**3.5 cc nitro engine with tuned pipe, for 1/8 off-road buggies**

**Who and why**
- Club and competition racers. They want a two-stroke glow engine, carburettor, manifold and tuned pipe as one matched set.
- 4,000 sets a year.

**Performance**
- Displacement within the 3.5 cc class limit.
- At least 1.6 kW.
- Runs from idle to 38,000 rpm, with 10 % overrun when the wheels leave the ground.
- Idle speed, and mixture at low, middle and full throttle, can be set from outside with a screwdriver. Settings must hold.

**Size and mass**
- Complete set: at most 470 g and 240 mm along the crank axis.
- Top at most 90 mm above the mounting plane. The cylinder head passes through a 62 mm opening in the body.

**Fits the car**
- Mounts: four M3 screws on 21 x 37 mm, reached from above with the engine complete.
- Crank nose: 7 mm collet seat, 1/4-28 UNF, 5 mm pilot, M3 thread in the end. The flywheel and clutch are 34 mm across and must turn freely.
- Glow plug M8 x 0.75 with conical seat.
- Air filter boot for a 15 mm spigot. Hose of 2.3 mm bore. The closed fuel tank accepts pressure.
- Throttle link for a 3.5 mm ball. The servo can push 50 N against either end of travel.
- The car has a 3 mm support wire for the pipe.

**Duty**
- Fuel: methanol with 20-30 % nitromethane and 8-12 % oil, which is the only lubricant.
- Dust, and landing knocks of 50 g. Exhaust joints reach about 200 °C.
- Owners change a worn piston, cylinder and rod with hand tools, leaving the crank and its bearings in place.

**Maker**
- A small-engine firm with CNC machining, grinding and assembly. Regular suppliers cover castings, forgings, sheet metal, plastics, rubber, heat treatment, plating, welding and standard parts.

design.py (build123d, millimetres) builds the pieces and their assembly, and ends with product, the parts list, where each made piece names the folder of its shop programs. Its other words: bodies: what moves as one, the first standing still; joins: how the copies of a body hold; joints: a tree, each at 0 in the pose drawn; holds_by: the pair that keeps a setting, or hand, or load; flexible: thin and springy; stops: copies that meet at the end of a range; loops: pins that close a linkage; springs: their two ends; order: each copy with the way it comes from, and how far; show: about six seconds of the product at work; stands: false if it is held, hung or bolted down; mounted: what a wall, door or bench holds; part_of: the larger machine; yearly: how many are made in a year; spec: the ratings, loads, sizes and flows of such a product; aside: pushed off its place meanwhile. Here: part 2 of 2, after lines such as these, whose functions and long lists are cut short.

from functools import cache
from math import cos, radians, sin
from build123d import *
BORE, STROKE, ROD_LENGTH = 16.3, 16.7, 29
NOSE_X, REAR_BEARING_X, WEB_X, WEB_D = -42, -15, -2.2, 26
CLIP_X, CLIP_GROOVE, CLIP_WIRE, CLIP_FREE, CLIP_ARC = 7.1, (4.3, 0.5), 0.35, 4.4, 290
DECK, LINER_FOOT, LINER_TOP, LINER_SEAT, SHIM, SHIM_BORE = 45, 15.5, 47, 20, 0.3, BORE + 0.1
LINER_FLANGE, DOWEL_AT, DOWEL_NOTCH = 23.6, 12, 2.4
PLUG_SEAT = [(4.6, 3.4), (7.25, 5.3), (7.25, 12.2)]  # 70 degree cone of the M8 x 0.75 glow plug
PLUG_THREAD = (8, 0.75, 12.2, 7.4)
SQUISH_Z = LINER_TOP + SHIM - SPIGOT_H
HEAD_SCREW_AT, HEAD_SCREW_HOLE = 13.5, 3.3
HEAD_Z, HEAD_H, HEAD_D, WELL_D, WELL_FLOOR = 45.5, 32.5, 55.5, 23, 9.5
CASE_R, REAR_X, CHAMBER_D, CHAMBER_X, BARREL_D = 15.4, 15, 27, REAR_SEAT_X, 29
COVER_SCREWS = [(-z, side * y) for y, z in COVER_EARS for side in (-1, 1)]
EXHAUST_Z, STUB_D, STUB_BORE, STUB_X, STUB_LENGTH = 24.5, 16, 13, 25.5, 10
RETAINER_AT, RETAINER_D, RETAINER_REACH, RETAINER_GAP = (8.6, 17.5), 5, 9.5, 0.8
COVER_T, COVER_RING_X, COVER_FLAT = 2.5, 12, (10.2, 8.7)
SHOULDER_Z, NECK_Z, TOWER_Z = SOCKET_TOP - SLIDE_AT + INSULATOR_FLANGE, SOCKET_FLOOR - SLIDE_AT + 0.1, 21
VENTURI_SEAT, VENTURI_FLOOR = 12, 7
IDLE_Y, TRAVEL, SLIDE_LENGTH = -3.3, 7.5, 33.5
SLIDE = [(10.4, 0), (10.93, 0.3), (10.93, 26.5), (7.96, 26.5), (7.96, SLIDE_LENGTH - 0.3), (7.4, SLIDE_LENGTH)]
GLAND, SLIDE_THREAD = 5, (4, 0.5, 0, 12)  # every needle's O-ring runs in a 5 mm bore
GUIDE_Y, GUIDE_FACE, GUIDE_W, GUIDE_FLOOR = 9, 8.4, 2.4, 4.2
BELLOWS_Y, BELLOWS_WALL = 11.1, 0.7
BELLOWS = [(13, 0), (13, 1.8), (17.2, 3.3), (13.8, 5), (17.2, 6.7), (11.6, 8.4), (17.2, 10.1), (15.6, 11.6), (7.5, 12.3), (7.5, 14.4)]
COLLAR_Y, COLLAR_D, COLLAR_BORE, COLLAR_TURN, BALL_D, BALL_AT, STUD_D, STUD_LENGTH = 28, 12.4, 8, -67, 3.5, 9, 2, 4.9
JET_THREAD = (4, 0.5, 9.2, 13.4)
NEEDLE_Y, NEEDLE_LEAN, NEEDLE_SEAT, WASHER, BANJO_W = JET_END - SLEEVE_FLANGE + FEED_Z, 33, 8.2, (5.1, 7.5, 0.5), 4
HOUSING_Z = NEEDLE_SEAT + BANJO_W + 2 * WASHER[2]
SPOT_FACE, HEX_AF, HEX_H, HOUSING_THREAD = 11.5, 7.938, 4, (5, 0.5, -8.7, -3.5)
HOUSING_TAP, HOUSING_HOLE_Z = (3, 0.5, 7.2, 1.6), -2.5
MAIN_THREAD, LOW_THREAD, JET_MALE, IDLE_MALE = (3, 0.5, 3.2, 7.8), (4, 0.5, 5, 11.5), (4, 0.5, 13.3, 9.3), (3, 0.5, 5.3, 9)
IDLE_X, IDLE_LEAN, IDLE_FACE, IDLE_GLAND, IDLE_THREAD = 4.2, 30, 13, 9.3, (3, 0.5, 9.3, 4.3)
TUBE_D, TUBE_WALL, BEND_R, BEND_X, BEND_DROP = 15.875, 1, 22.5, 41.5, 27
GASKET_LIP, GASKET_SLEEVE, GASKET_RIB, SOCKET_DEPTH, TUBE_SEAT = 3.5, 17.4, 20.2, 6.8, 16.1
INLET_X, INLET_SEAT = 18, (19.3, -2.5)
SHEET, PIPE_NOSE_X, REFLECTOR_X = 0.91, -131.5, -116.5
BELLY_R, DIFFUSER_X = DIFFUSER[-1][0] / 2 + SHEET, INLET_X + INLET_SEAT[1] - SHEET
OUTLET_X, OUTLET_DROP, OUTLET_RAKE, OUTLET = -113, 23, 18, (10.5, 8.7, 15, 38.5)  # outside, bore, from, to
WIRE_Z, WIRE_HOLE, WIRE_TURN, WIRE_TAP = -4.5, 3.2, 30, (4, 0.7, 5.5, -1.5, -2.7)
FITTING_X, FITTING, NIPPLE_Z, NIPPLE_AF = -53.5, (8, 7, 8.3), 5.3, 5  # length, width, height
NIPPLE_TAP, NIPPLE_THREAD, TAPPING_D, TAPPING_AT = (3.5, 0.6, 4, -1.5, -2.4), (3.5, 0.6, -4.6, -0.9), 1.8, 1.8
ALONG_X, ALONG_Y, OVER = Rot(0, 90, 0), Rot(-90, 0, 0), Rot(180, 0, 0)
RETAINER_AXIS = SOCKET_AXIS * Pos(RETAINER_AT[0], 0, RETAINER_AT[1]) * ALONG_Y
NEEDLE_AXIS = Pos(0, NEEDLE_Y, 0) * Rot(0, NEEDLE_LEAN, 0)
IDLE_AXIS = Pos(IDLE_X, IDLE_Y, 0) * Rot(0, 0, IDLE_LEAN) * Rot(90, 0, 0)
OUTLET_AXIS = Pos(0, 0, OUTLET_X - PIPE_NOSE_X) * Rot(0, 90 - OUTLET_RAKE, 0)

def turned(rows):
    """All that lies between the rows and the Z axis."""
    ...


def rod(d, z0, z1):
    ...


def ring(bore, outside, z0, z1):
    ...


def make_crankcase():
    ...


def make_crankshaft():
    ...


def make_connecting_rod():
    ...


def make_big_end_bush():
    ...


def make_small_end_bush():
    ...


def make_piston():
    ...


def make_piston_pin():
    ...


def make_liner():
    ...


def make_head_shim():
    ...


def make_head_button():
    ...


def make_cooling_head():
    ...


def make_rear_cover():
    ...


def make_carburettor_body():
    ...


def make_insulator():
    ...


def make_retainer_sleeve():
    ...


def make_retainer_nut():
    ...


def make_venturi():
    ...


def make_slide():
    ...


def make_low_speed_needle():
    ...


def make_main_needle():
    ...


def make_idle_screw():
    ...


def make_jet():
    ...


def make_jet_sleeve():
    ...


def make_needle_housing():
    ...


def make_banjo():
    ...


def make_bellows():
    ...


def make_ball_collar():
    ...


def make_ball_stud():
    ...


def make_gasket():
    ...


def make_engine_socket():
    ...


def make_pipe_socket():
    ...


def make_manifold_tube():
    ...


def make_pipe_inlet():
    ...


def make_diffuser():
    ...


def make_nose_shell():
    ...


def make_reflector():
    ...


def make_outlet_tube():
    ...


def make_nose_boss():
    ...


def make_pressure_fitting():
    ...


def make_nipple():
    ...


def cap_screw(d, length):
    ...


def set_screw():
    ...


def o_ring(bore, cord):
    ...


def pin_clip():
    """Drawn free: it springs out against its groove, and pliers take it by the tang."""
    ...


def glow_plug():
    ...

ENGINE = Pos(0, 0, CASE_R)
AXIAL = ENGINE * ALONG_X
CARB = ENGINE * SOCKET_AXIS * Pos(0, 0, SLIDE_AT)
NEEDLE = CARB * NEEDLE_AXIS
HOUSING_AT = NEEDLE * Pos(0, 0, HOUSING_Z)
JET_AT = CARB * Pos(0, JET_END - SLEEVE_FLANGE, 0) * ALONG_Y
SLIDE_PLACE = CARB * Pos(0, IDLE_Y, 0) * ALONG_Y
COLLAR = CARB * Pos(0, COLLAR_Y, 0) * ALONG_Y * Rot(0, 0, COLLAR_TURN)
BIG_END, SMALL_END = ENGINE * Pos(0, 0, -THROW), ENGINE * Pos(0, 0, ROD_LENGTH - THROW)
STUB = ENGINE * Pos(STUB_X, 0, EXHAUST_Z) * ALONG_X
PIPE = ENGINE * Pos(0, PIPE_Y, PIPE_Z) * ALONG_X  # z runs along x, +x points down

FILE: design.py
NOSE_AT = PIPE * Pos(0, 0, PIPE_NOSE_X) * Rot(0, 0, OUTLET_DROP - 90)
BOSS_AT = PIPE * Pos(0, 0, PIPE_NOSE_X - SHEET) * Rot(0, 0, WIRE_TURN)
FITTING_AT = PIPE * Pos(0, 0, FITTING_X) * OVER * Rot(0, 0, 90)

if __name__ == "__main__":
    gasket, clip, washer = make_gasket(), pin_clip(), ring(*WASHER[:2], 0, WASHER[2])
    head_screw, cover_screw, small_screw = cap_screw(3, 16), cap_screw(2.5, 8), cap_screw(2, 4)
    needle_ring, jet_ring = o_ring(3.2, 1), o_ring(4.2, 1)
    assembly = Compound(children=[
        ENGINE * make_crankcase(),  # Crankcase-1
        AXIAL * Pos(0, 0, NOSE_X) * (ring(10.8, 19, 0, 6) - rod(15.6, 0, 0.6)),  # Front bearing outer ring-1
        AXIAL * Pos(0, 0, NOSE_X) * ring(9.8, 15.6, 0.2, 0.6),  # Front bearing seal-1
        AXIAL * Pos(0, 0, NOSE_X) * (ring(7, 10.7, 0, 6) - ring(9.7, 11, 0, 0.7)),  # Front bearing inner ring-1
        AXIAL * Pos(0, 0, REAR_BEARING_X) * ring(17.6, 25.4, 0, 6),  # Rear bearing outer ring-1
        AXIAL * Pos(0, 0, REAR_BEARING_X) * ring(14, 17.5, 0, 6),  # Rear bearing inner ring-1

        AXIAL * make_crankshaft(),  # Crankshaft-1
        BIG_END * Rot(0, -90, 0) * make_connecting_rod(),  # Connecting rod-1
        BIG_END * ALONG_X * make_big_end_bush(),  # Big end bush-1
        SMALL_END * Rot(0, -90, 0) * make_small_end_bush(),  # Small end bush-1
        SMALL_END * make_piston(),  # Piston-1
        SMALL_END * ALONG_X * make_piston_pin(),  # Piston pin-1
        *[SMALL_END * Pos(x, 0, 0) * ALONG_X * clip for x in (-CLIP_X, CLIP_X)],  # Pin clip
        ENGINE * make_liner(),  # Liner-1
        ENGINE * Pos(-DOWEL_AT, 0, DECK - 4.3) * turned([(1.6, 0), (2, 0.2), (2, 5.8), (1.6, 6)]),  # Liner dowel-1
        ENGINE * Pos(0, 0, LINER_TOP) * make_head_shim(),  # Head shim-1
        ENGINE * Pos(0, 0, SQUISH_Z) * make_head_button(),  # Head button-1
        ENGINE * Pos(0, 0, SQUISH_Z + PLUG_SEAT[0][1]) * glow_plug(),  # Glow plug-1
        ENGINE * Pos(0, 0, HEAD_Z) * make_cooling_head(),  # Cooling head-1
        *[ENGINE * Pos(0, 0, HEAD_Z + WELL_FLOOR) * at * head_screw for at in PolarLocations(HEAD_SCREW_AT, 4, 45)],  # Head screw
        AXIAL * make_rear_cover(),  # Rear cover-1
        AXIAL * Pos(0, 0, COVER_RING_X) * o_ring(24.5, 1.5),  # Cover O-ring-1
        *[AXIAL * Pos(0, 0, REAR_X + COVER_T) * at * cover_screw for at in Locations(*COVER_SCREWS)],  # Cover screw
        CARB * make_carburettor_body(),  # Carburettor body-1
        CARB * make_insulator(),  # Insulator-1
        CARB * Pos(0, 0, NECK_Z + 0.5) * o_ring(10, 1.5),  # Neck O-ring-1
        ENGINE * RETAINER_AXIS * OVER * make_retainer_sleeve(),  # Retainer sleeve-1
        ENGINE * RETAINER_AXIS * make_retainer_nut(),  # Retainer nut-1
        ENGINE * RETAINER_AXIS * OVER * Pos(0, 0, RETAINER_REACH) * cap_screw(2.5, 16),  # Retainer screw-1
        CARB * make_venturi(),  # Venturi-1
        CARB * Pos(0, 0, 11.65) * o_ring(10.5, 1),  # Venturi O-ring-1
        SLIDE_PLACE * make_slide(),  # Slide-1
        SLIDE_PLACE * make_low_speed_needle(),  # Low speed needle-1
        SLIDE_PLACE * Pos(0, 0, 27.65) * needle_ring,  # Needle O-ring-1
        CARB * Pos(GUIDE_FACE, GUIDE_Y, 0) * ALONG_X * small_screw,  # Guide screw-1
        CARB * Pos(0, BELLOWS_Y, 0) * ALONG_Y * make_bellows(),  # Bellows-1
        COLLAR * make_ball_collar(),  # Ball collar-1
        COLLAR * Pos(SLIDE[-2][0] / 2 + 4, 0, 0) * ALONG_X * small_screw,  # Collar screw-1
        COLLAR * Pos(0, -BALL_AT, 0) * Rot(90, 0, 0) * make_ball_stud(),  # Ball stud-1
        JET_AT * Rot(0, 0, NEEDLE_LEAN - 90) * make_jet_sleeve(),  # Jet sleeve-1
        JET_AT * Rot(0, 0, -40) * make_jet(),  # Jet-1
        *[JET_AT * Pos(0, 0, z) * jet_ring for z in (2.35, 7.15)],  # Jet O-ring
        *[NEEDLE * Pos(0, 0, z) * washer for z in (NEEDLE_SEAT, HOUSING_Z - WASHER[2])],  # Banjo washer
        HOUSING_AT * Pos(0, 0, HOUSING_HOLE_Z) * Rot(0, -90, 0) * make_banjo(),  # Banjo-1
        HOUSING_AT * make_needle_housing(),  # Needle housing-1
        HOUSING_AT * make_main_needle(),  # Main needle-1
        HOUSING_AT * Pos(0, 0, 10.25) * needle_ring,  # Needle O-ring-2
        CARB * IDLE_AXIS * make_idle_screw(),  # Idle screw-1
        CARB * IDLE_AXIS * Pos(0, 0, 11.25) * needle_ring,  # Needle O-ring-3
        STUB * gasket,  # Gasket-1
        STUB * Pos(0, 0, GASKET_LIP) * Rot(0, 0, 180) * make_engine_socket(),  # Engine socket-1
        ENGINE * Pos(0, 0, EXHAUST_Z) * Rot(180 + BEND_DROP, 0, 0) * make_manifold_tube(),  # Manifold tube-1
        PIPE * Pos(0, 0, INLET_X + GASKET_LIP) * make_pipe_socket(),  # Pipe socket-1
        PIPE * Pos(0, 0, INLET_X) * gasket,  # Gasket-2
        PIPE * Pos(0, 0, INLET_X) * Rot(0, 0, -20) * make_pipe_inlet(),  # Pipe inlet-1
        PIPE * Pos(0, 0, DIFFUSER_X) * Rot(0, 180, 0) * make_diffuser(),  # Diffuser-1
        PIPE * Pos(0, 0, REFLECTOR_X) * make_reflector(),  # Reflector-1
        NOSE_AT * make_nose_shell(),  # Nose shell-1
        NOSE_AT * OUTLET_AXIS * make_outlet_tube(),  # Outlet tube-1
        BOSS_AT * make_nose_boss(),  # Nose boss-1
        BOSS_AT * Pos(0, -5.4, WIRE_Z) * Rot(90, 0, 0) * set_screw(),  # Wire screw-1
        FITTING_AT * make_pressure_fitting(),  # Pressure fitting-1
        FITTING_AT * Pos(0, BELLY_R + NIPPLE_Z, FITTING[0] / 2) * make_nipple(),  # Nipple-1
    ])


def made(name, material, finish, *threads):
    return {name: {"folder": name.lower().replace(" ", "_"), "material": material, "finish": finish, "threads": list(threads)}}


def thread(d, pitch, z0, z1, male=False, at=Location()):
    return {"male": male, "d": d, "pitch": pitch, "from": (at * Pos(0, 0, z0)).position, "to": (at * Pos(0, 0, z1)).position}


def way(place, sign=1):
    """The direction of a place's z axis."""
    return [round(sign * v, 5) for v in Plane(place).z_dir]


def put(copies, direction, travel=30):
    return {"put": copies.split(", "), "from": direction, "travel": travel}


def bearing(name, grams):
    return {"bought": name, "material": "bearing steel 100Cr6", "finish": "steel", "grams": grams}


def seal(size):
    """Silicone bears methanol, nitromethane and the fuel's castor or synthetic oil."""
    return {"bought": f"ORING {size}", "material": "silicone"}


def setting(name, on, moves, at, axis, inmost, outmost, o_ring, seat, **words):
    """A screw that its O-ring holds, from where it seats to where it is off its thread."""
    return {"name": name, "type": "screw", "on": on, "moves": moves, "at": at.position, "axis": axis, "pitch": 0.5,
            "range": [inmost, outmost], "comes_out": True, "holds_by": [o_ring, seat], **words}


ALUMINIUM, SOFT_SHEET, DIE_CAST, BRASS = "aluminium 6061-T6", "aluminium 5052-H32", "aluminium A380", "brass C360"
BRIGHT, STEEL = "polished aluminium", "free-cutting steel 11SMnPb30"
FRONT, REAR, TOP, LEFT, RIGHT = [-1, 0, 0], [1, 0, 0], [0, 0, 1], [0, -1, 0], [0, 1, 0]
MIXTURE_SHUT, LOW_SHUT, JET_HOME, IDLE_HOME = -720, -504, -576, -515  # degrees from the setting as drawn
SEALED, OPEN = "sealed ball bearing 7 x 19 x 6 C4", "open ball bearing 14 x 25.4 x 6 C4"

product = {
    "name": "3.5 cc glow engine with tuned pipe",
    "yearly": 4000,
    "part_of": "1/8 model buggy", "stands": False, "mounted": ["Crankcase-1"],
    "pieces": {
        **made("Crankcase", DIE_CAST, "black paint"),
        **made("Crankshaft", "case-hardening steel 16MnCr5", "blackened steel"),
        **made("Connecting rod", "aluminium 7075-T6", "aluminium"),
        **made("Big end bush", "phosphor bronze", "bronze"),
        **made("Small end bush", "phosphor bronze", "bronze"),
        **made("Piston", "aluminium A390", "aluminium"),
        **made("Piston pin", "bearing steel 100Cr6", "steel"),
        **made("Liner", BRASS, "nickel"),
        **made("Head shim", "copper", "copper"),
        **made("Head button", ALUMINIUM, "aluminium"),
        **made("Cooling head", ALUMINIUM, "#161618 anodised"),
        **made("Rear cover", DIE_CAST, "black paint"),
        **made("Carburettor body", DIE_CAST, "black paint", thread(*HOUSING_THREAD[:2], NEEDLE_SEAT, 4, at=NEEDLE_AXIS), thread(*IDLE_THREAD, at=IDLE_AXIS)),
        **made("Insulator", "phenolic laminate", "black plastic"),
        **made("Retainer sleeve", STEEL, "blackened steel"),
        **made("Retainer nut", STEEL, "blackened steel"),
        **made("Venturi", ALUMINIUM, "aluminium"),
        **made("Slide", ALUMINIUM, "dark grey anodised", thread(*SLIDE_THREAD)),
        **made("Low speed needle", BRASS, "nickel", thread(*LOW_THREAD, True)),
        **made("Bellows", "silicone", "black rubber"),
        **made("Ball collar", STEEL, "nickel"),
        **made("Ball stud", STEEL, "nickel"),
        **made("Jet sleeve", ALUMINIUM, "aluminium", thread(*JET_THREAD)),
        **made("Jet", BRASS, "nickel", thread(*JET_MALE, True)),
        **made("Banjo", ALUMINIUM, "aluminium"),
        **made("Needle housing", BRASS, "brass", thread(*HOUSING_THREAD, True), thread(*HOUSING_TAP)),
        **made("Main needle", BRASS, "nickel", thread(*MAIN_THREAD, True)),
        **made("Idle screw", STEEL, "blackened steel", thread(*IDLE_MALE, True)),
        **made("Gasket", "silicone", "black rubber"),
        **made("Engine socket", ALUMINIUM, BRIGHT),
        **made("Manifold tube", "aluminium 6063-T6", BRIGHT),
        **made("Pipe socket", ALUMINIUM, BRIGHT),
        **made("Pipe inlet", ALUMINIUM, BRIGHT),
        **made("Diffuser", SOFT_SHEET, BRIGHT),
        **made("Reflector", SOFT_SHEET, "aluminium"),
        **made("Nose shell", SOFT_SHEET, BRIGHT),
        **made("Outlet tube", ALUMINIUM, BRIGHT),
        **made("Nose boss", ALUMINIUM, BRIGHT),
        **made("Pressure fitting", ALUMINIUM, BRIGHT, thread(*NIPPLE_TAP[:4], at=Pos(0, BELLY_R + NIPPLE_Z, 0))),
        **made("Nipple", BRASS, "nickel", thread(*NIPPLE_THREAD, True)),
        # Each bearing is drawn as its rings, without balls
        "Front bearing outer ring": bearing(SEALED, 5), "Front bearing inner ring": bearing(SEALED, 2.3),
        "Front bearing seal": {"bought": SEALED, "material": "rubber NBR", "finish": "#2a5c9a rubber", "grams": 0.1},
        "Rear bearing outer ring": bearing(OPEN, 7), "Rear bearing inner ring": bearing(OPEN, 4),
        "Pin clip": {"bought": "piston pin G-clip for a 4 mm bore, 0.35 wire", "material": "spring steel", "finish": "steel", "flexible": True, "grams": 0.01},
        "Liner dowel": {"bought": "ISO2338 2x6"},
        "Glow plug": {"bought": "glow plug M8 x 0.75, conical seat, 1.5 V 3 A", "material": "steel", "finish": "steel", "grams": 4,
                      "threads": [thread(*PLUG_THREAD[:2], 9.3, 5.3, True)]},
        "Head screw": {"bought": "ISO4762 M3x16", "finish": "blackened steel"},
        "Cover screw": {"bought": "ISO4762 M2.5x8", "finish": "blackened steel"},
        "Retainer screw": {"bought": "ISO4762 M2.5x16", "finish": "blackened steel"},
        "Guide screw": {"bought": "ISO4762 M2x4", "finish": "blackened steel"},
        "Collar screw": {"bought": "ISO4762 M2x4"},
        "Wire screw": {"bought": "ISO4026 M4x4"},  # clamps the car's support wire
        "Cover O-ring": seal("24.5x1.5"), "Neck O-ring": seal("10x1.5"), "Venturi O-ring": seal("10.5x1"),
        "Jet O-ring": seal("4.2x1"), "Needle O-ring": seal("3.2x1"),
        "Banjo washer": {"bought": "annealed sealing washer 5 x 7.5 x 0.5", "material": "aluminium 1050-O", "finish": "aluminium", "grams": 0.04},
    },
    "bodies": {
        "frame": ["Crankcase-1"],
        "crank": ["Crankshaft-1", "Front bearing inner ring-1", "Rear bearing inner ring-1"],
        "rod": ["Connecting rod-1", "Big end bush-1", "Small end bush-1"],
        "piston": ["Piston-1", "Piston pin-1", "Pin clip-1", "Pin clip-2"],
        "slide": ["Slide-1", "Ball collar-1", "Collar screw-1", "Ball stud-1"],
        "low speed needle": ["Low speed needle-1", "Needle O-ring-1"],
        "main needle": ["Main needle-1", "Needle O-ring-2"],
        "idle screw": ["Idle screw-1", "Needle O-ring-3"],
        "jet": ["Jet-1", "Jet O-ring-1", "Jet O-ring-2"],
    },
    "joins": [
        ["Front bearing outer ring-1", "Crankcase-1", "press"], ["Rear bearing outer ring-1", "Crankcase-1", "press"],
        ["Big end bush-1", "Connecting rod-1", "press"], ["Small end bush-1", "Connecting rod-1", "press"],
        ["Liner dowel-1", "Crankcase-1", "press"], ["Jet sleeve-1", "Carburettor body-1", "press"],
        ["Ball stud-1", "Ball collar-1", "press"], ["Insulator-1", "Carburettor body-1", "press"],
        ["Retainer sleeve-1", "Insulator-1", "clamp"], ["Retainer nut-1", "Insulator-1", "clamp"],
        # Rubber that is pushed in or stretched on by hand and holds by friction; the bellows grips the slide too
        ["Venturi O-ring-1", "Carburettor body-1", "press"], ["Bellows-1", "Carburettor body-1", "press"],
        ["Gasket-1", "Crankcase-1", "press"], ["Gasket-1", "Engine socket-1", "press"],
        ["Gasket-2", "Pipe inlet-1", "press"], ["Gasket-2", "Pipe socket-1", "press"],
        # TIG welds, drawn without their beads
        ["Engine socket-1", "Manifold tube-1", "weld"], ["Pipe socket-1", "Manifold tube-1", "weld"],
        ["Pipe inlet-1", "Diffuser-1", "weld"], ["Pressure fitting-1", "Diffuser-1", "weld"], ["Reflector-1", "Diffuser-1", "weld"],
        ["Nose shell-1", "Diffuser-1", "weld"], ["Outlet tube-1", "Nose shell-1", "weld"], ["Nose boss-1", "Nose shell-1", "weld"],
    ],
    "joints": [
        {"name": "crank", "type": "hinge", "on": "frame", "moves": "crank", "at": ENGINE.position, "axis": FRONT, "holds_by": "load"},
        {"name": "big end", "type": "hinge", "on": "crank", "moves": "rod", "at": BIG_END.position, "axis": FRONT},
        {"name": "piston", "type": "slide", "on": "frame", "moves": "piston", "at": SMALL_END.position, "axis": TOP, "range": [0, STROKE]},
        {"name": "throttle", "type": "slide", "on": "frame", "moves": "slide", "at": CARB.position, "axis": RIGHT, "range": [0, TRAVEL],
         "holds_by": "hand"},  # the car's servo and return spring move and hold it
        setting("mixture", "frame", "main needle", HOUSING_AT, way(NEEDLE), MIXTURE_SHUT, 3240, "Needle O-ring-2", "Needle housing-1"),
        setting("low speed", "slide", "low speed needle", SLIDE_PLACE, RIGHT, LOW_SHUT, 5400, "Needle O-ring-1", "Slide-1"),
        setting("mid range", "frame", "jet", JET_AT, LEFT, JET_HOME, 3240, "Jet O-ring-2", "Jet sleeve-1", after={"throttle": TRAVEL}),
        setting("idle", "frame", "idle screw", CARB * IDLE_AXIS, way(CARB * IDLE_AXIS), IDLE_HOME, 3240, "Needle O-ring-3", "Carburettor body-1",
                after={"throttle": TRAVEL}),  # the closing slide follows this stop, from shut to 1.3 open; the throttle's range is for 0.7
    ],
    "loops": [{"between": ["rod", "piston"], "at": SMALL_END.position, "axis": FRONT}],
    "stops": [{"joint": "throttle", "at": 0, "between": ["Slide-1", "Idle screw-1"]},
              {"joint": "throttle", "at": TRAVEL, "between": ["Slide-1", "Guide screw-1"]},
              {"joint": "mixture", "at": MIXTURE_SHUT, "between": ["Main needle-1", "Needle housing-1"]},
              {"joint": "low speed", "at": LOW_SHUT, "between": ["Low speed needle-1", "Jet-1"]},
              {"joint": "mid range", "at": JET_HOME, "between": ["Jet-1", "Jet sleeve-1"]},
              {"joint": "idle", "at": IDLE_HOME, "between": ["Idle screw-1", "Carburettor body-1"]}],
    # The bellows is a dust boot that stretches with the slide, not a return spring
    "springs": [{"copy": "Bellows-1", "from": ["frame", (CARB * Pos(0, BELLOWS_Y, 0)).position],
                 "to": ["slide", (CARB * Pos(0, BELLOWS_Y + BELLOWS[-1][1], 0)).position]}],
    # Guide, collar, wire and cover screws go in with thread lock, which no join names
    "order": [
        {"group": "manifold", "steps": [{"put": ["Manifold tube-1"]}, put("Engine socket-1, Pipe socket-1", FRONT)]},
        {"group": "pipe", "steps": [
            {"put": ["Diffuser-1"]}, put("Pipe inlet-1", REAR), put("Pressure fitting-1", TOP), put("Reflector-1", FRONT),
            put("Nose shell-1", FRONT, 60), put("Nose boss-1", FRONT), put("Outlet tube-1", way(NOSE_AT * OUTLET_AXIS)),
            put("Nipple-1", FRONT, 10), put("Wire screw-1", way(BOSS_AT * ALONG_Y, -1)), put("Gasket-2", REAR)]},
        {"group": "piston and rod", "steps": [
            {"put": ["Connecting rod-1"]}, put("Big end bush-1", REAR), put("Small end bush-1", FRONT),
            put("Piston-1", TOP), put("Piston pin-1", REAR), put("Pin clip-1", FRONT), put("Pin clip-2", REAR)]},
        {"group": "cover", "steps": [{"put": ["Rear cover-1"]}, put("Cover O-ring-1", FRONT)]},
        {"group": "jet", "steps": [{"put": ["Jet-1"]}, put("Jet O-ring-1", LEFT), put("Jet O-ring-2", RIGHT)]},
        {"group": "low speed needle", "steps": [{"put": ["Low speed needle-1"]}, put("Needle O-ring-1", RIGHT)]},
        {"group": "main needle", "steps": [{"put": ["Main needle-1"]}, put("Needle O-ring-2", way(NEEDLE))]},
        {"group": "idle screw", "steps": [{"put": ["Idle screw-1"]}, put("Needle O-ring-3", way(CARB * IDLE_AXIS))]},
        {"group": "venturi", "steps": [{"put": ["Venturi-1"]}, put("Venturi O-ring-1", way(CARB, -1))]},
        {"group": "collar", "steps": [{"put": ["Ball collar-1"]}, put("Ball stud-1", way(COLLAR * ALONG_Y, -1))]},
        {"group": "carburettor", "steps": [
            {"put": ["Carburettor body-1"]}, put("Insulator-1", way(CARB, -1)), put("Jet sleeve-1", LEFT), put("@jet", LEFT), put("Slide-1", RIGHT),
            put("Guide screw-1", way(CARB * ALONG_X)), put("@low speed needle", RIGHT, 40), put("@idle screw", way(CARB * IDLE_AXIS)),
            put("Bellows-1", RIGHT), put("@collar", RIGHT), put("Collar screw-1", way(COLLAR * ALONG_X)),
            *[put(copy, way(NEEDLE)) for copy in ("Banjo washer-1", "Banjo-1", "Banjo washer-2", "Needle housing-1", "@main needle")],
            put("@venturi", way(CARB)), put("Neck O-ring-1", way(CARB, -1))]},
        {"group": "case", "steps": [
            {"put": ["Crankcase-1"]}, put("Liner dowel-1", TOP),
            put("Front bearing outer ring-1, Front bearing seal-1, Front bearing inner ring-1", FRONT),
            put("Rear bearing outer ring-1, Rear bearing inner ring-1", REAR, 55), put("Crankshaft-1", REAR, 110)]},
        # The piston enters along the rear of the liner seat with the rod slid back on its pin; then the big end is hooked on the crankpin
        {"put": ["@piston and rod"]},
        {"put": ["@case"], "path": [[-1.75, 0, 0], [0, 0, -60]],
         "aside": {copy: [2.35, 0, 0] for copy in ("Connecting rod-1", "Big end bush-1", "Small end bush-1")}},
        put("Liner-1", TOP, 35), put("Head shim-1", TOP), put("Head button-1", TOP), put("Glow plug-1", TOP), put("Cooling head-1", TOP),
        put("Head screw-1, Head screw-2, Head screw-3, Head screw-4", TOP, 45),
        put("@cover", REAR, 40), put("Cover screw-1, Cover screw-2, Cover screw-3, Cover screw-4", REAR),
        put("@carburettor", way(CARB)), put("Retainer nut-1", RIGHT), put("Retainer sleeve-1", LEFT), put("Retainer screw-1", LEFT),
        put("Gasket-1", REAR), put("@manifold", REAR), put("@pipe", FRONT),
    ],

    "spec": {
        "grams": 420, "mates": [["Crankshaft-1", "1/4-28"], ["Crankshaft-1", "M3"]], "hot": {"Head button-1": 150, "Manifold tube-1": 200},
        "loads": [{"joint": "crank", "newton_metres": 0.5}, {"on": "Piston-1", "newtons": 1300}, {"joint": "throttle", "newtons": 50}],
        "flows": [
            {"of": "air", "bar": 0.1, "in": (CARB * Pos(0, 0, VENTURI_FLOOR + 5)).position, "out": (ENGINE * Pos(REAR_BEARING_X, 0, 0)).position,
             "open": {"throttle": TRAVEL, "crank": 140}, "shut": {"throttle": TRAVEL, "crank": 0}, "bore": 5},
            {"of": "methanol fuel", "bar": 0.1, "in": (HOUSING_AT * Pos(-11, 0, HOUSING_HOLE_Z)).position, "out": (JET_AT * Pos(0, 0, 17)).position,
             "open": {"throttle": TRAVEL, "mixture": 360}, "shut": {"throttle": TRAVEL, "mixture": MIXTURE_SHUT}},
            {"of": "exhaust gas", "bar": 0.1, "in": (PIPE * Pos(0, 0, FITTING_X)).position,
             "out": (FITTING_AT * Pos(0, BELLY_R + NIPPLE_Z, FITTING[0])).position, "bore": 1},
            {"of": "exhaust gas", "bar": 0.3, "in": (ENGINE * Pos(0, 0, SQUISH_Z + 1)).position, "out": (NOSE_AT * OUTLET_AXIS * Pos(0, 0, OUTLET[3] - 10)).position,
             "open": {"crank": 0}, "shut": {"crank": 180}, "bore": 4}]},
    "show": [{"move": {"crank": 720}, "seconds": 2, "steady": True},
             {"move": {"throttle": TRAVEL, "crank": 2160}, "seconds": 2, "steady": True},
             {"move": {"throttle": 0, "crank": 3240}, "seconds": 2, "steady": True}],
}
